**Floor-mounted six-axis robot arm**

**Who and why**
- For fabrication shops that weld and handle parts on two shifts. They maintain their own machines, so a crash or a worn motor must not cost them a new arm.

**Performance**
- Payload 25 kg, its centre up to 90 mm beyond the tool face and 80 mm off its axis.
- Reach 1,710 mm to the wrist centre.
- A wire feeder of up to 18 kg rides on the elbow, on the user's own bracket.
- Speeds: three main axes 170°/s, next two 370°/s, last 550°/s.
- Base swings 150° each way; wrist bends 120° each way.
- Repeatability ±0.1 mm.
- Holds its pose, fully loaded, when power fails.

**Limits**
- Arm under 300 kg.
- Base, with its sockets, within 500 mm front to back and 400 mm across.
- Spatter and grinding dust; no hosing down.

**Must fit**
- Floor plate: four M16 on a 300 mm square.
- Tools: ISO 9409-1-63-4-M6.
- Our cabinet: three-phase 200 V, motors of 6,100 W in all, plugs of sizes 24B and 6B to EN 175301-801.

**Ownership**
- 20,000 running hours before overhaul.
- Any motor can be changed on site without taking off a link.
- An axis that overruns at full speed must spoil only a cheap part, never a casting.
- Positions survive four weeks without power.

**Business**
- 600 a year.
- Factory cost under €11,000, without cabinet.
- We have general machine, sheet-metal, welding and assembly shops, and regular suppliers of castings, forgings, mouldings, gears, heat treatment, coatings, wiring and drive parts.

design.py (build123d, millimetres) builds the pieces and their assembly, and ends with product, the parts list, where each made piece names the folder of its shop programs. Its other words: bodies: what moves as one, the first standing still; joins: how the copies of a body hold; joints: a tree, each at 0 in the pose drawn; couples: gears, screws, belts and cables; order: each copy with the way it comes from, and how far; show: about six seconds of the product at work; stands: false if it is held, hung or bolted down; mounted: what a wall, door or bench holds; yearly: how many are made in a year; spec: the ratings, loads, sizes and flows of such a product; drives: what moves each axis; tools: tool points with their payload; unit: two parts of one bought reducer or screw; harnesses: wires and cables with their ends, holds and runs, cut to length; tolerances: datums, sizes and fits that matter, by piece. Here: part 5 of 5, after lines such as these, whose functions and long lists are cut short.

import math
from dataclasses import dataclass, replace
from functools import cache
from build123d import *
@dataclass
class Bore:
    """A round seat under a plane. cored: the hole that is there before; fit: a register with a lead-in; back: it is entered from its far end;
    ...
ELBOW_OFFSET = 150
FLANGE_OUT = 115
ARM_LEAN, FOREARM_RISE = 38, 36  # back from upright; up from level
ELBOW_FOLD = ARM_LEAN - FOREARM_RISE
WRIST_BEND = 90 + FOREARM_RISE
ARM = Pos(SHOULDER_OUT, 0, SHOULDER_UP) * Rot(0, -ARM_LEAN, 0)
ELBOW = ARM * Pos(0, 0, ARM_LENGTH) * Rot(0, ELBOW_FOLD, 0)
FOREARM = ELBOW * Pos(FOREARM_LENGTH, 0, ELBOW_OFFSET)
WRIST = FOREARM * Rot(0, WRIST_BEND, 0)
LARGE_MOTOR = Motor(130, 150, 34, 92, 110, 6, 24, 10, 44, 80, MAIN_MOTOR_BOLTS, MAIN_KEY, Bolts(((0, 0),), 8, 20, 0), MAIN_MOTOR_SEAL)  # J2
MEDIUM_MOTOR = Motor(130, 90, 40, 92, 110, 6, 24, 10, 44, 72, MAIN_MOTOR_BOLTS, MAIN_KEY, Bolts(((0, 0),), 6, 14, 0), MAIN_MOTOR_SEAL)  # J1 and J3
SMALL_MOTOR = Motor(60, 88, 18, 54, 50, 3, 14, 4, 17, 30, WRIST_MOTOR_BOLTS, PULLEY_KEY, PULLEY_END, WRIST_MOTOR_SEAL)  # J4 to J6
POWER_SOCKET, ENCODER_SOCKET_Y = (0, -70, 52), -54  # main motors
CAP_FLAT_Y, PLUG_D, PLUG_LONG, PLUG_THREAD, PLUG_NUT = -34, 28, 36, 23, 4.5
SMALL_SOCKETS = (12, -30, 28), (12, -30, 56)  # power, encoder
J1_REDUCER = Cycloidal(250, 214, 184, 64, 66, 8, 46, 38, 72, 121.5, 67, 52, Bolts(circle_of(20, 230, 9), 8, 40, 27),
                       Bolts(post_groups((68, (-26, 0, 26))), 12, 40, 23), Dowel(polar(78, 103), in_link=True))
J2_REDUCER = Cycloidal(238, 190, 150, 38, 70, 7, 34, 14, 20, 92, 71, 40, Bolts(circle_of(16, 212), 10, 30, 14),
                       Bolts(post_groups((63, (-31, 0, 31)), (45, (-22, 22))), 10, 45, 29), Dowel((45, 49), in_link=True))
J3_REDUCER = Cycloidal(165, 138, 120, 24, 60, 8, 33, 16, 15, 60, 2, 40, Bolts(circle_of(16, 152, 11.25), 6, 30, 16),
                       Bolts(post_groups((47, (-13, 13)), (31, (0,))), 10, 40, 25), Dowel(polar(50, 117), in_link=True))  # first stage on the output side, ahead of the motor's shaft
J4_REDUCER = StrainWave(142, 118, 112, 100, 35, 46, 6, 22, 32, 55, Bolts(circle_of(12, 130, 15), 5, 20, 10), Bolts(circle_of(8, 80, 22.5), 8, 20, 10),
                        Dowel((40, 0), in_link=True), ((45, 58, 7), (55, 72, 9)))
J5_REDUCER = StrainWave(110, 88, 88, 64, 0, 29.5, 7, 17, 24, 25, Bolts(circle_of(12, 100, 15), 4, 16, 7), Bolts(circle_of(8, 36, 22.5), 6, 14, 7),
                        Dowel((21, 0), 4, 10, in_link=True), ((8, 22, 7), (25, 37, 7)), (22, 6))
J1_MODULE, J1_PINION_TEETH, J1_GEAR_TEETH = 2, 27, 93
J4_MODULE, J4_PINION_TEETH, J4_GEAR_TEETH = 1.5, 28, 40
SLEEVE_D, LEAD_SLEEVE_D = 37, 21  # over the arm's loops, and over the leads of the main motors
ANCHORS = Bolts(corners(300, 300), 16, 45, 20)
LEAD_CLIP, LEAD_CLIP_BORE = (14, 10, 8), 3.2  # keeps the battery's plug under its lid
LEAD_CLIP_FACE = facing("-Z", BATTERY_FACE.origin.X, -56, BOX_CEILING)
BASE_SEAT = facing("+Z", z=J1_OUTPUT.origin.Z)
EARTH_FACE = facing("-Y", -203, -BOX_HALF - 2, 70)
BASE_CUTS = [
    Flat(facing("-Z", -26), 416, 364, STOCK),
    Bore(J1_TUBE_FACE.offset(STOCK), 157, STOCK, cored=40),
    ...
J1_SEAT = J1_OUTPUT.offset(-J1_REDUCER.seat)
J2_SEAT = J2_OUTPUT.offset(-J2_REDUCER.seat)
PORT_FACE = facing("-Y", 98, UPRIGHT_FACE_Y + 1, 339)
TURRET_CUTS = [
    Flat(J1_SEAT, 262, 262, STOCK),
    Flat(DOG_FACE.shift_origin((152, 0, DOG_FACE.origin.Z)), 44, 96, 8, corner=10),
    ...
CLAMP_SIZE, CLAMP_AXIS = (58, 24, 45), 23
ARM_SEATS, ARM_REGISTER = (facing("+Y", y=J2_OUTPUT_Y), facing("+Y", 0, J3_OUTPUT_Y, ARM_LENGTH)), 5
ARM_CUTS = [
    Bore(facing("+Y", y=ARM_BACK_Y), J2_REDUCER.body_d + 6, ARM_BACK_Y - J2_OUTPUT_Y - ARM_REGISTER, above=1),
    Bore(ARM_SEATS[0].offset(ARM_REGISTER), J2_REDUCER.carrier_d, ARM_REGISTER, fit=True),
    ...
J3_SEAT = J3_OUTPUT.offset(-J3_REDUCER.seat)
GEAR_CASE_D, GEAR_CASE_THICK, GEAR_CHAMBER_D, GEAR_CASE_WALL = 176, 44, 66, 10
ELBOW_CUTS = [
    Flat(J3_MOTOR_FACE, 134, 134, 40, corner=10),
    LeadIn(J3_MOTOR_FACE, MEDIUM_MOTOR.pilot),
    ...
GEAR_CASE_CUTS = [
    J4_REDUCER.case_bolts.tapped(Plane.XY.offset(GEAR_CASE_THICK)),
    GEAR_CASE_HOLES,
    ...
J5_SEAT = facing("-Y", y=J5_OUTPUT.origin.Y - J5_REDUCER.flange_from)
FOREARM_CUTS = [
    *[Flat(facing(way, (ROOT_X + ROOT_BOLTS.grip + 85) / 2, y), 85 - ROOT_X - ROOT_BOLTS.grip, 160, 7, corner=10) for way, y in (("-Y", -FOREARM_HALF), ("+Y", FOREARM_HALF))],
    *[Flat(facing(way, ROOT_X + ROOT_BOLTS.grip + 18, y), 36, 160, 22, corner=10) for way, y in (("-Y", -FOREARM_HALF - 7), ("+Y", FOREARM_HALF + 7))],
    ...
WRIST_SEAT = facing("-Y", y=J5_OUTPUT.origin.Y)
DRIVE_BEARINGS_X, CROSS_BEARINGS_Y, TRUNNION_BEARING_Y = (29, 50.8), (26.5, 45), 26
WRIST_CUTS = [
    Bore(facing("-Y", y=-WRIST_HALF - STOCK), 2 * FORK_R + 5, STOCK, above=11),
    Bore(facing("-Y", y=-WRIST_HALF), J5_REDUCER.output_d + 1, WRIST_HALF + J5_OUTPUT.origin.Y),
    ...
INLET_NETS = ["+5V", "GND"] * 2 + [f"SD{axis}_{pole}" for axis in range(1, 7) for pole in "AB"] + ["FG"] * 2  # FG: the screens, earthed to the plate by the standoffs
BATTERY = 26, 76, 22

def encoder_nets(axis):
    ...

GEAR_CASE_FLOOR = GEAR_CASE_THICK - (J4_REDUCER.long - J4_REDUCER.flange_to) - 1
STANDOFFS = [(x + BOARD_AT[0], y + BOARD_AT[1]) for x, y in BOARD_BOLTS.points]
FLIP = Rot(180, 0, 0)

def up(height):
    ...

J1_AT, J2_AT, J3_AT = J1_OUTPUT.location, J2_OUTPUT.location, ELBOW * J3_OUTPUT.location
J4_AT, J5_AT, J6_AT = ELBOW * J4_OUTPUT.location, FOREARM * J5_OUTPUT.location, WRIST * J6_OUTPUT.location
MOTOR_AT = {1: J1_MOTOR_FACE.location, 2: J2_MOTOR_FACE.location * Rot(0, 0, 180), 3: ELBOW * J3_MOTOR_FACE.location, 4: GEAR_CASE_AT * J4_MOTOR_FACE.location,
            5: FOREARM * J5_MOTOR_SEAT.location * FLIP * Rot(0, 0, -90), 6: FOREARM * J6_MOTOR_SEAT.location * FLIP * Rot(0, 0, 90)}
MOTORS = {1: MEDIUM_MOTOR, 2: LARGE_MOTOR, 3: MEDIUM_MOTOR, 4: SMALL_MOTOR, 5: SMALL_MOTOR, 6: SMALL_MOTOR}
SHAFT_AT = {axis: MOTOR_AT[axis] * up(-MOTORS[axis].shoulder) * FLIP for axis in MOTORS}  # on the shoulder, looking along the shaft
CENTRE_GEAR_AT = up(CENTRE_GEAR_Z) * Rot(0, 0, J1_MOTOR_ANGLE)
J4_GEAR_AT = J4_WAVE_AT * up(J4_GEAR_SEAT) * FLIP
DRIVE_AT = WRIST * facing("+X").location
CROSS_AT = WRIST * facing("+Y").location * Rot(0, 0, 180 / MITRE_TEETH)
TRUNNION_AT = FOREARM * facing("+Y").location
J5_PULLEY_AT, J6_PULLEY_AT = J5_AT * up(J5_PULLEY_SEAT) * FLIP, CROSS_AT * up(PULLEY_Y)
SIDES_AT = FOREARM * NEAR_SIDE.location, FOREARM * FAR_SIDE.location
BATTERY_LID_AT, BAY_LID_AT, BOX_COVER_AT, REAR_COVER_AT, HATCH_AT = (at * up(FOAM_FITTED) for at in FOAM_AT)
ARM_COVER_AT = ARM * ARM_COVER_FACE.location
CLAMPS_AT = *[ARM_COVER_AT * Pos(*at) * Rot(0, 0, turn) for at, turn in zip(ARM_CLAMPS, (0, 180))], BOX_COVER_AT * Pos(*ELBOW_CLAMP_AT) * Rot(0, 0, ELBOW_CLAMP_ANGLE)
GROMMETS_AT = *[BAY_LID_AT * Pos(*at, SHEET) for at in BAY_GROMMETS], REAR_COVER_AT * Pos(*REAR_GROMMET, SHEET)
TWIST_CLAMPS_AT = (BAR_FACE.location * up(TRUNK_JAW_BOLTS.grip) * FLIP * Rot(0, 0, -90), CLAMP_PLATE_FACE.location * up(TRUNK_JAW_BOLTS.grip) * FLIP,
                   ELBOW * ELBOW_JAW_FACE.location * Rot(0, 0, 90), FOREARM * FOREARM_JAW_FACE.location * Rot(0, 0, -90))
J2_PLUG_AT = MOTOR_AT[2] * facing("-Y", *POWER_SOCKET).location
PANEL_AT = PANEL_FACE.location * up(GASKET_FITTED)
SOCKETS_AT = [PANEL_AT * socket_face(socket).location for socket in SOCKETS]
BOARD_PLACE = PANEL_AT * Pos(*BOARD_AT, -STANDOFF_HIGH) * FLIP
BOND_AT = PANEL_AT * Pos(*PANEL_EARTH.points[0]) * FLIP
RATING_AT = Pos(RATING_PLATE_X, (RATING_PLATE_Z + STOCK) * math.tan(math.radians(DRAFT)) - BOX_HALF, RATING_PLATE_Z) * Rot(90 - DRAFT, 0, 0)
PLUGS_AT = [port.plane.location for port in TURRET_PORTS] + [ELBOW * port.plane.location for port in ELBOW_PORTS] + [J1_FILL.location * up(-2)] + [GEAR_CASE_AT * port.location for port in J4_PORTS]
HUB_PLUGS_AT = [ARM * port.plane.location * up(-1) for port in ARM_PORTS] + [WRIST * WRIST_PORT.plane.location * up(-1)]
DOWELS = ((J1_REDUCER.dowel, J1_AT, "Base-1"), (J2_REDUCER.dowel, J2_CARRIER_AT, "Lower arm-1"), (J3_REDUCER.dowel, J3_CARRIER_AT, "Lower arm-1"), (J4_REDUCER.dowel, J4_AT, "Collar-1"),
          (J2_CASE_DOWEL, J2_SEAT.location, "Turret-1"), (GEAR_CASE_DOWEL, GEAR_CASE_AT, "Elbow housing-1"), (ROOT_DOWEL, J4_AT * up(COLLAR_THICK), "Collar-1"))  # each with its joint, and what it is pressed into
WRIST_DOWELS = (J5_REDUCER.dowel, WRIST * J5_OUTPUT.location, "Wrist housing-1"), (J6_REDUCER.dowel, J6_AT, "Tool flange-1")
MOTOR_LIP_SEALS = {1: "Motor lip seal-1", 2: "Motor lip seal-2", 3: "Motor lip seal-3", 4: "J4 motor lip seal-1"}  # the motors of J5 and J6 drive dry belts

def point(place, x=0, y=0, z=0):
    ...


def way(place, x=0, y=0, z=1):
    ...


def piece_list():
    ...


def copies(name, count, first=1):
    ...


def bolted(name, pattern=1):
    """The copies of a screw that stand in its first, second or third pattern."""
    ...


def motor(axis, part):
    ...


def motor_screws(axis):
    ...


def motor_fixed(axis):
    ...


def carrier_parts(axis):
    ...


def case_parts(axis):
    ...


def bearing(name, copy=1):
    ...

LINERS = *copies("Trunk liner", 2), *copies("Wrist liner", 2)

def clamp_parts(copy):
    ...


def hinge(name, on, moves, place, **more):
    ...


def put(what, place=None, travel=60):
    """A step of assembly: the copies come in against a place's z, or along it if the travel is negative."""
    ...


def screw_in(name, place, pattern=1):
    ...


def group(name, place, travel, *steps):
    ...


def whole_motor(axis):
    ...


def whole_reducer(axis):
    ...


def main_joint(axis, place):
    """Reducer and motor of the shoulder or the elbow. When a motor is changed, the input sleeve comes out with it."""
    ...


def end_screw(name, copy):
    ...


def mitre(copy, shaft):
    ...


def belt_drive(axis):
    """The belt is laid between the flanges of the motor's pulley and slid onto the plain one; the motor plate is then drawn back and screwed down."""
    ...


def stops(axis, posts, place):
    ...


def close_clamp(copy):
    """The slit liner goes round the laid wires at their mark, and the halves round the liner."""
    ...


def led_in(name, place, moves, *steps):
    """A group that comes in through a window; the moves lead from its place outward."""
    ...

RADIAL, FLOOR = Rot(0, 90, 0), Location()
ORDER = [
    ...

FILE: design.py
    screw_in("J2 output screw", J2_AT),
    *group("elbow", J3_AT, -200, put("Elbow housing-1"), put(copies("Blanking plug", 2, 4), J3_AT, -20), put("Dowel-6", J4_AT), *main_joint(3, J3_AT),
           put(copies("Stop bush", 2), J3_AT, 90), *stops(3, copies("Small stop post", 2), J3_AT),
           *group("J4 drive", J4_AT, 200, put("J4 gear case-1"), put("J4 lip seal-1", J4_AT, -20), put("J4 O-ring-1", J4_AT, 20), put("J4 motor O-ring-1", J4_AT, -20),
                  *group("J4 reducer", J4_AT, 50, put(whole_reducer(4)), put("J4 gear-1", J4_GEAR_AT), screw_in("J4 gear screw", J4_GEAR_AT)), screw_in("J4 case screw", J4_AT)),
           screw_in("Gear case screw", J4_AT),
           *group("J4 motor", MOTOR_AT[4], 260, *whole_motor(4), put("J4 pinion-1", J4_AT), *end_screw("Hub", 1)), put(motor_screws(4), MOTOR_AT[4], 240)),
    screw_in("J3 output screw", J3_AT),
    *group("collar", J4_AT, 60, put("Collar-1"), put("Dowel-4", J4_AT, -50), put("Dowel-7", J4_AT, 30), put("Small O-ring-2", J4_AT, -50), put("Small O-ring-3", J4_AT, 30)),
    screw_in("J4 output screw", J4_AT), put("J4 cable tube-1", J4_AT, 120), screw_in("J4 tube screw", J4_AT),
    *group("forearm", J4_AT, 30, put("Forearm-1"),
           *group("wrist", J6_AT, 170, put("Wrist housing-1"), put("Wrist dowel-1", J5_AT, -30), put("Middle O-ring-2", J5_AT, -30), put("Large O-ring-1", J6_AT, 20)),
           *group("J5 reducer", J5_AT, -50, put(whole_reducer(5))), screw_in("J5 case screw", SIDES_AT[0]), put(bolted("J5 output screw"), J5_AT, 110),
           *group("drive shaft", J6_AT, 90, put("Drive shaft-1"), put(bearing("Drive", 1), J6_AT, -40), put(bearing("Drive", 2), J6_AT, 40), *mitre(2, DRIVE_AT), put("Shaft key-3", DRIVE_AT * RADIAL, 15)),
           *group("J6 reducer", J6_AT, 60, put(whole_reducer(6))), screw_in("J6 case screw", J6_AT), *end_screw("Shaft", 3), put("J6 end cap-1", J6_AT, 20),
           *group("tool flange", J6_AT, 60, put("Tool flange-1"), put("Wrist dowel-2", J6_AT, -20)), screw_in("J6 output screw", J6_AT),
           *group("trunnion", J5_AT, 70, put("Trunnion-1"), put(bearing("Trunnion"), J5_AT, -20), put("Cross lip seal-1", J5_AT, 30),
                  *group("cross shaft", J5_AT, -60, put("Cross shaft-1"), put(bearing("Cross"), J5_AT, -30), *mitre(1, CROSS_AT)),
                  put(bearing("Sealed cross"), J5_AT, 30), {"put": ["Pulley key-1"], "path": [[4 * step for step in way(CROSS_AT * RADIAL)], [0, 30, 0]]}, put("J6 pulley-1", J5_AT, 25), *end_screw("Hub", 4)),
           screw_in("Trunnion screw", J5_AT), put("Hub plug-3", HUB_PLUGS_AT[2], 20), put("J5 pulley-1", J5_PULLEY_AT, 25), screw_in("J5 pulley screw", J5_PULLEY_AT), *belt_drive(5)),
    screw_in("Root screw", J4_AT),
    # Both harnesses are now threaded through the open bores. Each clamp is closed round a loop of them that is drawn out of its window, and is then led in and bolted down.
    *led_in("turret clamp", FLOOR, ((0, 10, 3), (57, 0, 0), (0, 120, 0)), *close_clamp(2), put("Clamp plate-1", TWIST_CLAMPS_AT[1], 20), screw_in("Trunk clamp screw", TWIST_CLAMPS_AT[1], 2)),
    put(bolted("Clamp plate screw"), BAY_LID_AT, 100),
    *group("harness bar", J1_AT, 80, *close_clamp(1), put("Harness bar-1", FLOOR, 20), screw_in("Trunk clamp screw", FLOOR)), screw_in("Bar screw", J1_AT),
    put("Conduit gland-1", J2_AT), put("J2 power plug-1", J2_PLUG_AT, 20),
    *led_in("forearm clamp", FOREARM, ((64, 0, 0), (0, 100, 0)), *close_clamp(4)), screw_in("Forearm clamp screw", TWIST_CLAMPS_AT[3]),
    *led_in("elbow clamp", ELBOW, ((0, 49, 0), (-120, 0, -9)), *close_clamp(3)), screw_in("Elbow clamp screw", TWIST_CLAMPS_AT[2]),
    *belt_drive(6),
    # J1 is filled from the base, up through the reducer, until grease leaves above the pinion; the plug in the turret's rim drains the gear chamber.
    # J2 and J3 are filled from the motor's side until grease leaves by the hub, and J4 by its lower plug until it leaves by the upper; the wrist is packed as it is built.
    *[put(f"Grease plug-{k}", at, 20) for k, at in enumerate(PLUGS_AT, 1)],
    {"put": ["Lead clip-1"], "path": [[0, 0, -30], [-80, 0, 0]]}, put("Connector gasket-1", PANEL_AT, 20),
    *group("connector plate", PANEL_AT, 60, put("Connector plate-1"), put(copies("Standoff", len(STANDOFFS)), PANEL_AT, 20), put(["Power socket-1", "Signal socket-1"], PANEL_AT),
           put(copies("Socket screw", 8), PANEL_AT), put("Bonding washer-1", BOND_AT), screw_in("Bonding screw", BOND_AT), put("Encoder board-1", BOARD_PLACE), screw_in("Board screw", BOARD_PLACE)),
    screw_in("Connector plate screw", PANEL_AT),

    put("Bay gasket-1", BAY_LID_AT, 30), put("Bay lid-1", BAY_LID_AT, 30), screw_in("Bay lid screw", BAY_LID_AT), put(copies("Grommet", 2), BAY_LID_AT, 20),
    *group("arm cover", ARM_COVER_AT, 60, put("Arm cover-1"), put(copies("Cable clamp", 2), ARM_COVER_AT, -20), put(copies("Clamp screw", 4), ARM_COVER_AT)), screw_in("Arm cover screw", ARM_COVER_AT),
    put("Notch grommet-1", BOX_COVER_AT), put("Cable box gasket-1", BOX_COVER_AT, 20),
    *group("box cover", BOX_COVER_AT, 60, put("Cable box cover-1"), put("Cable clamp-3", BOX_COVER_AT, -20), screw_in("Clamp screw", BOX_COVER_AT, 3)), screw_in("Box cover screw", BOX_COVER_AT),
    put("Rear gasket-1", REAR_COVER_AT, 20), put("Elbow rear cover-1", REAR_COVER_AT), screw_in("Rear cover screw", REAR_COVER_AT), put("Grommet-3", REAR_COVER_AT, 20),
    put("Hatch gasket-1", HATCH_AT, 20), put("Motor hatch-1", HATCH_AT, 20), screw_in("Hatch screw", HATCH_AT),
    *[step for side, at in enumerate(SIDES_AT, 1) for step in (put(f"Cover gasket-{side}", at), put(f"Forearm cover-{side}", at), screw_in("Forearm cover screw", at, side))],
    put("Battery gasket-1", FLOOR, 20), *group("battery", FLOOR, 40, put("Battery lid-1"), put("Battery pack-1", FLOOR, -20), screw_in("Battery screw", FLOOR)), screw_in("Battery lid screw", FLOOR),
    put("Rating plate-1", RATING_AT), put("Earth washer-1", EARTH_FACE.location), screw_in("Earth screw", EARTH_FACE.location),
    *[{"put": [screw], "path": [[0, 0, ANCHORS.length + 20], [0, y, 0]]} for screw, (_, y) in zip(bolted("Anchor screw"), ANCHORS.points)],
]

# Supplies and drivers. All stand in the controller's cabinet, whose two-channel stop circuit cuts the amplifiers and drops the brakes.
#   200 V three-phase, one amplifier an axis, through the power socket: J1 7 A, J2 13.5 A, J3 7 A, J4 to J6 2.6 A.
#     Peak torque takes 21, 27.6 and 15 A, on 40 A contacts and 28 A plugs; at the wrist 7.8 A, on 16 A contacts and 9 A plugs
#   24 V, one output a brake, through the power socket: J1 to J3 0.8 A, J4 to J6 0.3 A
#   5 V 0.7 A and one RS-485 pair an encoder, through the signal socket and the encoder board, which fuses each port at 0.5 A
#   3.6 V from the battery pack, through the encoder board: it keeps the turn counters while the cabinet is off
MOTOR_LEADS = {LARGE_MOTOR: ("AWG14", 13.5, 0.8), MEDIUM_MOTOR: ("AWG16", 7, 0.8), SMALL_MOTOR: ("AWG20", 2.6, 0.3)}  # phase wire, amps a phase, brake amps
ROBOT_WIRE = "PTFE flex 600 V"
PAIR_COLOURS = "red", "black", "blue", "white", "orange", "grey"
PLUG_EXITS = {1: ((-1, 0, 0), (-1, 0, 0)), 2: (None, (0, 0, -1)), 3: ((1, 0, 0), (1, 0, 0)), 4: (None, None), 5: ((-1, 0, 0), (-1, 0, 0)), 6: ((-1, 0, 0), (-1, 0, 0))}  # power, encoder
SMALL_PLUGS = {"motor": "Mini-Fit 2x3", "encoder": "DF11 2x4"}
WRIST_PAIRS = {"motor5": (198, 250), "encoder5": (180, 250), "motor6": (162, 250), "encoder6": (144, 250)}  # where the wrist's harness plugs in, behind the cable box's cover


def socket_end(copy, place, count, pitch):
    columns = math.ceil(count / 4)
    pins = {str(k + 1): point(place, pitch * (k // 4 - (columns - 1) / 2), 5 * (k % 4 - 1.5), -12) for k in range(count)}
    return {"on": copy, "by": "ferrule", "at": point(place, z=-12), "out": way(place, z=-1), "pins": pins}


def motor_ends(axis):
    """The M23 plugs have backshells that take a sleeve's end."""
    m, place = MOTORS[axis], MOTOR_AT[axis]
    plugs = zip(SMALL_PLUGS.values(), SMALL_SOCKETS) if m is SMALL_MOTOR else (("M23 6", POWER_SOCKET), ("M12 8", (0, ENCODER_SOCKET_Y, m.body + m.cap / 2)))
    ends = {}
    for name, (plug, at), leaves in zip(SMALL_PLUGS, plugs, PLUG_EXITS[axis]):
        end = {"on": motor(axis, "case"), "by": plug, "at": point(place, *at), "out": way(place, 0, -1, 0), "row": way(place, 1, 0, 0) if axis == 2 else way(place), "keyed": "numbered sleeves"}
        ends[f"{name}{axis}"] = end | ({"exit": way(place, *leaves)} if leaves else {}) | ({"after": "J6 belt-1"} if axis == 6 else {})
    if axis == 2:
        ends["motor2"] |= {"drawn": "J2 power plug-1", "at": point(J2_PLUG_AT, z=PLUG_LONG)}
    return ends


def pair_ends(side):
    """One half of each plug pair in the cable box: the body's leaves toward the cover (-1), the wrist's away from it (1)."""
    return {f"to_{name}": {"by": SMALL_PLUGS[name[:-1]], "at": point(ELBOW, x, -135, z), "out": [0, side, 0], "row": way(ELBOW), "body": "elbow", "keyed": "numbered sleeves"}
            | ({"mates": f"Body.to_{name}"} if side > 0 else {"mates": f"Wrist.to_{name}"}) for name, (x, z) in WRIST_PAIRS.items()}


def motor_wires(axis, start, end):
    """Each motor's phases are twisted together, but for the lengths across J1 and J4."""
    phase, amps, brake = MOTOR_LEADS[MOTORS[axis]]
    cores = [(f"{name}{axis}", phase, colour, amps) for name, colour in zip("UVW", ("red", "white", "black"))]
    cores += [("PE", phase, "green-yellow", 0), (f"BRAKE{axis}", "AWG22", "yellow", brake), (f"BRAKE{axis}_0V", "AWG22", "blue", brake)]
    inlet = [*range(4 * axis - 3, 4 * axis + 1), 23 + 2 * axis, 24 + 2 * axis] if start == "power" else range(1, 7)
    return [[net, f"{start}.{first}", f"{end}.{pin}", f"{size} {ROBOT_WIRE} {colour}", amps] for pin, (first, (net, size, colour, amps)) in enumerate(zip(inlet, cores), 1)]


def encoder_cable(axis, start, end):
    """Three pairs in a thin FEP jacket. The seventh core is the screen's drain wire, which has a pin of its own at both ends."""
    cores = [[net, str(pin), str(pin), colour, 0.11 if pin <= 2 else 0.02] for pin, (net, colour) in enumerate(zip(encoder_nets(axis), (*PAIR_COLOURS, "green")), 1)]
    return {"kind": "7x0.08 screened twisted-pair robot cable", "d": 3.2, "from": start, "to": end, "cores": cores}


def held_by(copy, place, z, along=(0, 0, 1), y=0):
    return {"by": copy, "at": point(place, y=y, z=z), "along": way(place, *along)}


def anchored(copy):
    return held_by(LINERS[copy - 1], TWIST_CLAMPS_AT[copy - 1], 0, (0, 1, 0))


def lead(place, *points):
    return [point(place, *at) for at in points]


def braided(*via):
    return {"via": list(via), "cover": "braid"}


def sleeved(outside, *via):
    return {"via": list(via), "cover": f"sleeve {outside - 1}"}


def battery_plug(side, mate):
    return {"by": "JST SM 2", "at": point(BATTERY_LID_AT, -6, 8, -BATTERY[2] - 15), "out": [0, side, 0], "row": [1, 0, 0], "mates": f"{mate}.pair"}


def battery_wires(start, end):
    return [[net, f"{start}.{pin}", f"{end}.{pin}", f"AWG24 {colour}", 0.01] for pin, (net, colour) in enumerate((("BAT", "red"), ("GND", "black")), 1)]


CUFF_OUT = 12
GRIPS = ("", 0), (" cuff", CUFF_OUT)  # on the wires themselves, and on the end of their sleeve
FORK_OUT = 24  # from a grommet to the shrunk boot where the encoder's cable leaves the motor's sleeve
UNDER_J6_MOTOR = lead(FOREARM, (-345, 0, -36), (-300, 0, -42))
# Across J1 and J4 the wires lie loose and greased, without a cover, so that each twists by itself, and none is over 3.2 thick.
# Of their 404 and 425 free, about 300 run along the axis: 570 and 600 degrees a metre there, near the 560 that 180 on a 10 mm cable comes to.
HARNESSES = [
    {"name": "Body", "after": "Root screw-1",
     "ends": {"power": socket_end("Power socket-1", SOCKETS_AT[0], 37, 10),
              "earth": {"on": "Bonding screw-1", "by": "ring M4", "at": point(BOND_AT), "out": way(BOND_AT, 1, 0, 0), "row": way(BOND_AT)},
              **{f"port{axis}": {"board": "Encoder board-1", "ref": f"J{axis}", "keyed": "numbered sleeves and stepped lengths"} for axis in MOTORS},
              **{name: end for axis in (1, 2, 3, 4) for name, end in motor_ends(axis).items()}, **pair_ends(-1)},
     "holds": {"trunk": anchored(1), "turret": anchored(2),
               "gland": held_by("Conduit gland-1", PORT_FACE.location, 0), "gland cuff": held_by("Conduit gland-1", PORT_FACE.location, CUFF_OUT),
               **{f"clamp{k}{part}": held_by(f"Cable clamp-{k}", at, -CLAMP_AXIS, (0, 1, 0), CUFF_OUT / 2 - out) for k, at in enumerate(CLAMPS_AT, 1) for part, out in GRIPS},
               **{f"grommet{k}{part}": held_by(f"Grommet-{k}", at, out - 4) for k, at in enumerate(GROMMETS_AT, 1) for part, out in GRIPS},
               **{f"fork{k}": {"at": point(at, z=FORK_OUT), "along": way(at)} for k, at in enumerate(GROMMETS_AT, 1)}},
     "runs": [["power", 165, [-190, -60, 100], "earth"], braided("power", 170, "trunk"), *[[f"port{axis}", 190, "trunk"] for axis in MOTORS],
              ["trunk", 404, [-30, 0, 24], [-2, 0, 50], [4, 0, 130], "turret"],
              *[[hold, CUFF_OUT, f"{hold} cuff"] for hold in ("gland", "clamp1", "clamp2", "clamp3", "grommet1", "grommet2", "grommet3")],
              *[sleeved(LEAD_SLEEVE_D, f"grommet{k} cuff", 16, f"fork{k}") for k in (1, 2, 3)],
              ["turret", 95, "grommet1"], sleeved(LEAD_SLEEVE_D, "fork1", 100, "motor1"), ["fork1", 125, "encoder1"],
              ["turret", 135, "grommet2"], sleeved(LEAD_SLEEVE_D, "fork2", 165, [135, 110, 358], "motor2"), ["fork2", 235, [140, 110, 410], [190, 145, 440], "encoder2"],
              braided("turret", 195, [40, 0, 385], [85, -5, 360], "gland"),
              sleeved(SLEEVE_D, "gland cuff", 458, [98, -150, 335], [103, -190, 393], [103, -195, 469], [100, -185, 557], "clamp1 cuff"),
              braided("clamp1", 342, "clamp2"),
              sleeved(SLEEVE_D, "clamp2 cuff", 442, *lead(ARM, (-40, -176, 716), (-19, -176, 788)), "clamp3 cuff"),
              braided("clamp3", 340, *lead(ELBOW, (175, -110, 215), (125, -45, 170), (70, 10, 120)), "grommet3"),
              sleeved(LEAD_SLEEVE_D, "fork3", 250, *lead(ELBOW, (0, 115, 140)), "motor3"), ["fork3", 220, *lead(ELBOW, (10, 125, 120)), "encoder3"],
              braided("clamp3", 235, *lead(ELBOW, (185, -110, 200)), "motor4"), ["clamp3", 220, *lead(ELBOW, (180, -110, 200)), "encoder4"],
              *[["clamp3", 125, f"to_{name}"] for name in WRIST_PAIRS]],
     "wires": [["PE", "power.37", "earth.1", "AWG14 green-yellow"], *[wire for axis in MOTORS for wire in motor_wires(axis, "power", "to_" * (axis > 4) + f"motor{axis}")]],
     "cables": [encoder_cable(axis, f"port{axis}", "to_" * (axis > 4) + f"encoder{axis}") for axis in MOTORS]},
    {"name": "Wrist", "after": "Root screw-1",
     "ends": {**pair_ends(1), **motor_ends(5), **motor_ends(6)},
     "holds": {"elbow": anchored(3), "forearm": anchored(4)},
     "runs": [*[braided(f"to_{name}", long, "elbow") for name, long in zip(WRIST_PAIRS, (185, 170, 155, 150))],
              ["elbow", 425, *lead(ELBOW, (48, -42, 202), (40, -24, 180), (66, 0, ELBOW_OFFSET), (220, 0, ELBOW_OFFSET)), "forearm"],
              braided("forearm", 190, *UNDER_J6_MOTOR, "motor5"), ["forearm", 205, *UNDER_J6_MOTOR, "encoder5"],
              braided("forearm", 168, *UNDER_J6_MOTOR, "motor6"), ["forearm", 173, *UNDER_J6_MOTOR, "encoder6"]],
     "wires": [wire for axis in (5, 6) for wire in motor_wires(axis, f"to_motor{axis}", f"motor{axis}")],
     "cables": [encoder_cable(axis, f"to_encoder{axis}", f"encoder{axis}") for axis in (5, 6)]},
    {"name": "Signal inlet",
     "ends": {"socket": socket_end("Signal socket-1", SOCKETS_AT[1], len(INLET_NETS), 5), "board": {"board": "Encoder board-1", "ref": "J7"}},
     "runs": [{"via": ["socket", 100, "board"], "cover": "twisted"}],
     "wires": [[net, f"socket.{pin}", f"board.{pin}", f"AWG24 {'green' if net == 'FG' else PAIR_COLOURS[(pin - 1) % 2 + 2 * (pin > 4)]}", 0.35 if pin <= 4 else 0.02] for pin, net in enumerate(INLET_NETS, 1)]},
    # The pack is changed with the cabinet on: its plug pair comes up through the well as the lid is lifted.
    {"name": "Battery extension", "after": "@connector plate",
     "ends": {"pair": battery_plug(-1, "Battery lead"), "board": {"board": "Encoder board-1", "ref": "J8"}},
     "holds": {"clip": held_by("Lead clip-1", LEAD_CLIP_FACE.location, LEAD_CLIP[2] / 2, (0, 1, 0))},
     "runs": [{"via": ["pair", 75, [-205, -30, 152], "clip", 130, [-192, -74, 140], "board"], "cover": "twisted"}],
     "wires": battery_wires("pair", "board")},
    {"name": "Battery lead",
     "ends": {"pack": {"on": "Battery pack-1", "by": "lead", "at": point(BATTERY_LID_AT, 0, 28, -BATTERY[2]), "out": [0, 0, -1]}, "pair": battery_plug(1, "Battery extension")},
     "runs": [{"via": ["pack", 70, [-194, 54, 154], "pair"], "cover": "twisted"}],
     "wires": battery_wires("pack", "pair")},
]


def tolerances(cuts, seat, register, sunk=False, third=(), beside=2):
    """Datum A is the reducer's seat and B its register; a third may clock them. The registers of drives and bearings are H7."""
    features = [{"at": point(cut.plane.location, z=-cut.depth / 2), "d": cut.d, "size": "H7"} | ({"position": cut.position} if cut.position else {})
                for cut in cuts if isinstance(cut, Bore) and cut.fit and (cut.d >= MEDIUM_MOTOR.pilot or cut.d == register or cut.position)]
    side = -1 if sunk else 1
    return {"general": "ISO 2768-mK", "datums": [point(seat.location, register / 2 + side * beside), point(seat.location, register / 2, 0, -side * beside), *third], "features": features}


# The centres of both spur pairs keep within 0.03, and within 0.08 with the play of their pilots, which takes 0.06 of backlash.
# The quench takes 0.10 more at J1 and 0.07 at J4 at the worst, so 0.06 of 0.22 and 0.04 of 0.17 are left.
# The two sides of J5 stand 0.03 apart at the most, the trunnion's and the reducer's run-out included, and their fits float by 0.05.
GEAR_CASE_FRONT = Plane.XY.offset(GEAR_CASE_THICK)
TOLERANCES = {
    "Base": tolerances(BASE_CUTS, BASE_SEAT, J1_REDUCER.carrier_d, sunk=True),
    "Turret": tolerances(TURRET_CUTS, J2_SEAT, J2_REDUCER.body_d, third=[point(J1_SEAT.location, J1_REDUCER.flange_d / 2 - 2)]),
    "Lower arm": tolerances(ARM_CUTS, ARM_SEATS[0], J2_REDUCER.carrier_d, sunk=True),
    "Elbow housing": tolerances(ELBOW_CUTS, J3_SEAT, J3_REDUCER.body_d),
    "J4 gear case": tolerances([*GEAR_CASE_CUTS, Bore(GEAR_CASE_FRONT, J4_REDUCER.pilot_d, GEAR_CASE_THICK - GEAR_CASE_FLOOR, fit=True)], GEAR_CASE_FRONT, J4_REDUCER.pilot_d, beside=5),
    "Forearm": tolerances(FOREARM_CUTS, J5_SEAT, J5_REDUCER.body_d),
    "Wrist housing": tolerances(WRIST_CUTS, WRIST_SEAT, J5_REDUCER.spigot[0]),
}

product = {
    "name": "Six-axis industrial robot arm, 25 kg payload, 1,710 mm reach",
    "yearly": 600,
    "pieces": piece_list(),
    "bodies": {
        "base": ["Base-1"],
        "turret": ["Turret-1", *case_parts(1), *case_parts(2), *motor_fixed(1), *motor_fixed(2), "Centre bearing outer-1", "J1 lip seal-1", "Stop dog-1", *bolted("Dog screw"), "Dog dowel-1", "Dowel-5",
                   *copies("J2 buffer", 2), *copies("Large stop post", 2), "Conduit gland-1", "J2 power plug-1", "Bay gasket-1", "Bay lid-1", *bolted("Bay lid screw"),
                   *copies("Grommet", 2), *copies("Grease plug", 3), *copies("J1 main bearing", 2), *clamp_parts(2), *bolted("Trunk clamp screw", 2), "Clamp plate-1", *bolted("Clamp plate screw")],
        "lower arm": ["Lower arm-1", *carrier_parts(2), *carrier_parts(3), *bolted("J2 output screw"), *bolted("J3 output screw"), "Arm cover-1", *bolted("Arm cover screw"),
                      *copies("Cable clamp", 2), *copies("Clamp screw", 4), "Small O-ring-1", "Carrier O-ring-2", *copies("Dowel", 2, 2), *copies("Hub plug", 2)],
        "elbow": ["Elbow housing-1", *case_parts(3), *case_parts(4), *motor_fixed(3), *motor_fixed(4), "Cable box cover-1", *bolted("Box cover screw"), "Cable clamp-3", *bolted("Clamp screw", 3),
                  "Elbow rear cover-1", *bolted("Rear cover screw"), "Grommet-3", "Grease plug-4", *copies("J3 buffer", 2), "J4 gear case-1", *bolted("Gear case screw"), "Dowel-6",
                  *copies("Small stop post", 2), "J4 lip seal-1", "J4 motor O-ring-1", *clamp_parts(3), *bolted("Elbow clamp screw"), "J4 rear bearing outer-1",
                  "Cable box gasket-1", "Rear gasket-1", "Notch grommet-1", *copies("Blanking plug", 2, 4), *copies("Stop bush", 2), *copies("Grease plug", 2, 6),
                  "Hatch gasket-1", "Motor hatch-1", *bolted("Hatch screw")],
        "forearm": ["Forearm-1", "J4 flexspline-1", *bolted("J4 output screw"), "Collar-1", "J4 cable tube-1", *bolted("J4 tube screw"), *bolted("Root screw"), *copies("Cover gasket", 2),
                    *copies("Forearm cover", 2), *bolted("Forearm cover screw"), *bolted("Forearm cover screw", 2), *copies("Motor plate", 2), *copies("Motor plate screw", 8), *motor_fixed(5), *motor_fixed(6),
                    "J5 belt-1", "J6 belt-1", *case_parts(5), "Trunnion-1", *bolted("Trunnion screw"), "Trunnion bearing inner-1", "Cross bearing outer-1", *copies("Small O-ring", 2, 2),
                    "Dowel-4", "Dowel-7", "J4 front bearing outer-1", "J5 rear bearing outer-1", "Cross lip seal-1", "Sealed cross bearing outer-1", *clamp_parts(4), *bolted("Forearm clamp screw")],
        "wrist": ["Wrist housing-1", "J5 flexspline-1", *bolted("J5 output screw"), "Trunnion bearing outer-1", *copies("Drive bearing outer", 2), *case_parts(6), "Middle O-ring-2", "Large O-ring-1",
                  "J5 front bearing outer-1", "Wrist dowel-1", "Hub plug-3"],
        "flange": ["Tool flange-1", "J6 flexspline-1", *bolted("J6 output screw"), "Wrist dowel-2", "J6 end cap-1"],
        "centre gear": ["Centre gear-1", "J1 input sleeve-1", *bolted("Centre gear screw"), "Centre bearing inner-1"],
        "J1 rotor": [motor(1, "rotor"), "J1 pinion-1", "Pinion washer-1", "Pinion screw-1"],
        "J2 rotor": [motor(2, "rotor"), "J2 input sleeve-1", "J2 end screw-1"],
        "J3 rotor": [motor(3, "rotor"), "J3 input sleeve-1", "J3 end screw-1"],
        "J4 input": ["J4 wave generator-1", "J4 gear-1", *bolted("J4 gear screw"), "J4 front bearing inner-1", "J4 rear bearing inner-1"],
        "J4 rotor": [motor(4, "rotor"), "J4 pinion-1", "Hub washer-1", "Hub screw-1"],
        "J5 input": ["J5 wave generator-1", "J5 pulley-1", *bolted("J5 pulley screw"), "J5 front bearing inner-1", "J5 rear bearing inner-1"],
        "J5 rotor": [motor(5, "rotor"), "Pulley-1", "Hub washer-2", "Hub screw-2"],
        "drive shaft": ["Drive shaft-1", "J6 wave generator-1", "Mitre gear-2", "Mitre shim-2", *copies("Drive bearing inner", 2),
                        *[copy for part in ("key", "washer", "screw") for copy in copies(f"Shaft {part}", 2, 2)]],
        "cross shaft": ["Cross shaft-1", "Mitre gear-1", "Mitre shim-1", "Shaft key-1", "Shaft washer-1", "Shaft screw-1", "J6 pulley-1", "Pulley key-1", "Hub washer-4", "Hub screw-4",
                        "Cross bearing inner-1", "Sealed cross bearing inner-1"],
        "J6 rotor": [motor(6, "rotor"), "Pulley-2", "Hub washer-3", "Hub screw-3"],
    },
    "joins": [
        ["Rating plate-1", "Base-1", "glue"], ["Lead clip-1", "Base-1", "glue"],
        *[[standoff, "Connector plate-1", "press"] for standoff in copies("Standoff", len(STANDOFFS))],
        ["J1 lip seal-1", "Turret-1", "press"], ["J4 lip seal-1", "J4 gear case-1", "press"], ["Cross lip seal-1", "Trunnion-1", "press"], ["J6 end cap-1", "J6 flexspline-1", "press"],
        *[[seal, motor(axis, "case"), "press"] for axis, seal in MOTOR_LIP_SEALS.items()],
        *[[grommet, wall, "press"] for grommet, wall in zip(copies("Grommet", 3), ("Bay lid-1", "Bay lid-1", "Elbow rear cover-1"))],
        ["Centre bearing inner-1", "Centre gear-1", "press"], ["Trunnion bearing inner-1", "Trunnion-1", "press"],
        *[[f"{name} bearing inner-1", "Cross shaft-1", "press"] for name in ("Cross", "Sealed cross")], *[[inner, "Drive shaft-1", "press"] for inner in copies("Drive bearing inner", 2)],
        ["Dog dowel-1", "Turret-1", "press"], *[[f"{name}-{k}", host, "press"] for name, joints in (("Dowel", DOWELS), ("Wrist dowel", WRIST_DOWELS)) for k, (*_, host) in enumerate(joints, 1)],
        *[join for buffer, post, host in (("J1 buffer-1", "Base stop post-1", "Base-1"), *[(f"J2 buffer-{k}", f"Large stop post-{k}", "Turret-1") for k in (1, 2)],
                                          *[(f"J3 buffer-{k}", f"Small stop post-{k}", f"Stop bush-{k}") for k in (1, 2)])
          for join in ([buffer, post, "glue"], [post, host, "glue"])],
        *[[bush, "Elbow housing-1", "glue"] for bush in copies("Stop bush", 2)],
    ],
    "joints": [
        # The ranges are the controller's. J1 to J3 meet their buffers 1 to 3 degrees further on; J4 to J6 have none.
        hinge("J1", "base", "turret", J1_SEAT.location * FLIP, range=[-170, 170]),
        hinge("J2", "turret", "lower arm", J2_SEAT.location * FLIP, range=[ARM_LEAN - 100, ARM_LEAN + 155]),
        hinge("J3", "lower arm", "elbow", ELBOW * J3_SEAT.location, range=[ELBOW_FOLD - 80, ELBOW_FOLD + 160]),
        hinge("J4", "elbow", "forearm", J4_AT, range=[-180, 180]),
        hinge("J5", "forearm", "wrist", TRUNNION_AT, range=[-140 - WRIST_BEND, 140 - WRIST_BEND]),
        hinge("J6", "wrist", "flange", J6_AT, range=[-360, 360]),
        hinge("centre gear", "turret", "centre gear", CENTRE_GEAR_AT),
        hinge("J4 input", "elbow", "J4 input", J4_GEAR_AT * FLIP),
        hinge("J5 input", "forearm", "J5 input", J5_PULLEY_AT),
        hinge("drive shaft", "wrist", "drive shaft", DRIVE_AT * up(DRIVE_BEARINGS_X[0])),
        hinge("cross shaft", "wrist", "cross shaft", CROSS_AT * up(CROSS_BEARINGS_Y[0])),
        *[hinge(f"J{axis} rotor", on, f"J{axis} rotor", SHAFT_AT[axis]) for axis, on in enumerate(("turret", "turret", "elbow", "elbow", "forearm", "forearm"), 1)],
    ],
    "couples": [
        {"follows": "centre gear", "drive": "J1", "ratio": -J1_REDUCER.ratio, "between": ["J1 input sleeve-1", "J1 carrier-1"], "unit": True},
        {"follows": "J1 rotor", "drive": "centre gear", "ratio": J1_GEAR_TEETH / J1_PINION_TEETH, "between": ["J1 pinion-1", "Centre gear-1"]},
        {"follows": "J2 rotor", "drive": "J2", "ratio": -J2_REDUCER.ratio, "between": ["J2 input sleeve-1", "J2 crankshaft-1"], "unit": True},
        {"follows": "J3 rotor", "drive": "J3", "ratio": -J3_REDUCER.ratio, "between": ["J3 input sleeve-1", "J3 crankshaft-1"], "unit": True},
        {"follows": "J4 input", "drive": "J4", "ratio": -50, "between": ["J4 wave generator-1", "J4 flexspline-1"], "unit": True},
        {"follows": "J4 rotor", "drive": "J4 input", "ratio": -J4_GEAR_TEETH / J4_PINION_TEETH, "between": ["J4 pinion-1", "J4 gear-1"]},
        {"follows": "J5 input", "drive": "J5", "ratio": 80, "between": ["J5 wave generator-1", "J5 flexspline-1"], "unit": True},
        {"follows": "J5 rotor", "drive": "J5 input", "between": ["Pulley-1", "J5 pulley-1"], "belt": "J5 belt-1"},
        {"follows": "drive shaft", "drive": "J6", "ratio": -50, "between": ["J6 wave generator-1", "J6 flexspline-1"], "unit": True},
        {"follows": "cross shaft", "drive": "drive shaft", "ratio": -1, "between": ["Mitre gear-1", "Mitre gear-2"]},
        {"follows": "J6 rotor", "drive": "cross shaft", "between": ["Pulley-2", "J6 pulley-1"], "belt": "J6 belt-1"},
    ],
    # No rating is above the motor's torque through its gearing, or the reducer's limit. At full stretch with 25 kg, J2 holds 1,140 N m and J3 370;
    # with a 20 kg wire feeder on the elbow as well, 1,360 and 450. Their brakes hold 2,320 and 850.
    # J1's main bearings then carry 1,700 N m at rest, 3,020 slewing at full speed, 3,440 while J2 lifts at its peak, and 5,030 with both at once.
    # That is 26 kN a row: a third of their static rating, and 10,000 hours at 15 rpm even if it never ceased.
    "drives": [
        {"joint": f"J{axis}", "by": [motor(axis, "stator"), motor(axis, "rotor")], "rated": rated, "peak": peak, "speed": speed, "brake": True} | ({"with": "J5"} if axis == 6 else {})
        for axis, (rated, peak, speed) in enumerate(((590, 1750, 195), (1460, 3000, 200), (500, 1250, 200), (68, 200, 420), (60, 96, 420), (33, 73, 620)), 1)
    ],
    "tools": [{"on": "Tool flange-1", "at": point(WRIST, FLANGE_OUT), "payload_kg": 25}],
    "tolerances": TOLERANCES,
    "harnesses": HARNESSES,
    "order": ORDER,
    "show": [
        {"move": {"J1": -50, "J2": 58, "J3": 8, "J4": 0, "J5": -50, "J6": -180}, "seconds": 1.4},
        {"move": {"J1": -35, "J2": 78, "J3": 14, "J4": 35, "J5": -66, "J6": -120}, "seconds": 0.9},
        {"move": {"J1": 35, "J2": 78, "J3": 14, "J4": -35, "J5": -66, "J6": 190}, "seconds": 1.8, "steady": True},
        {"move": {"J1": 60, "J2": 40, "J3": 35, "J4": -110, "J5": -160, "J6": 60}, "seconds": 1.1},
        {"move": {"J1": 0, "J2": 0, "J3": 0, "J4": 0, "J5": 0, "J6": 0}, "seconds": 1.3},
    ],
    "stands": False,
    "mounted": ["Base-1", *bolted("Anchor screw")],
    "spec": {"grams": 240000, "volts": 200, "watts": 6100, "mates": [["Tool flange-1", "PCD 63"], ["Base-1", "holes 300"]]},
}
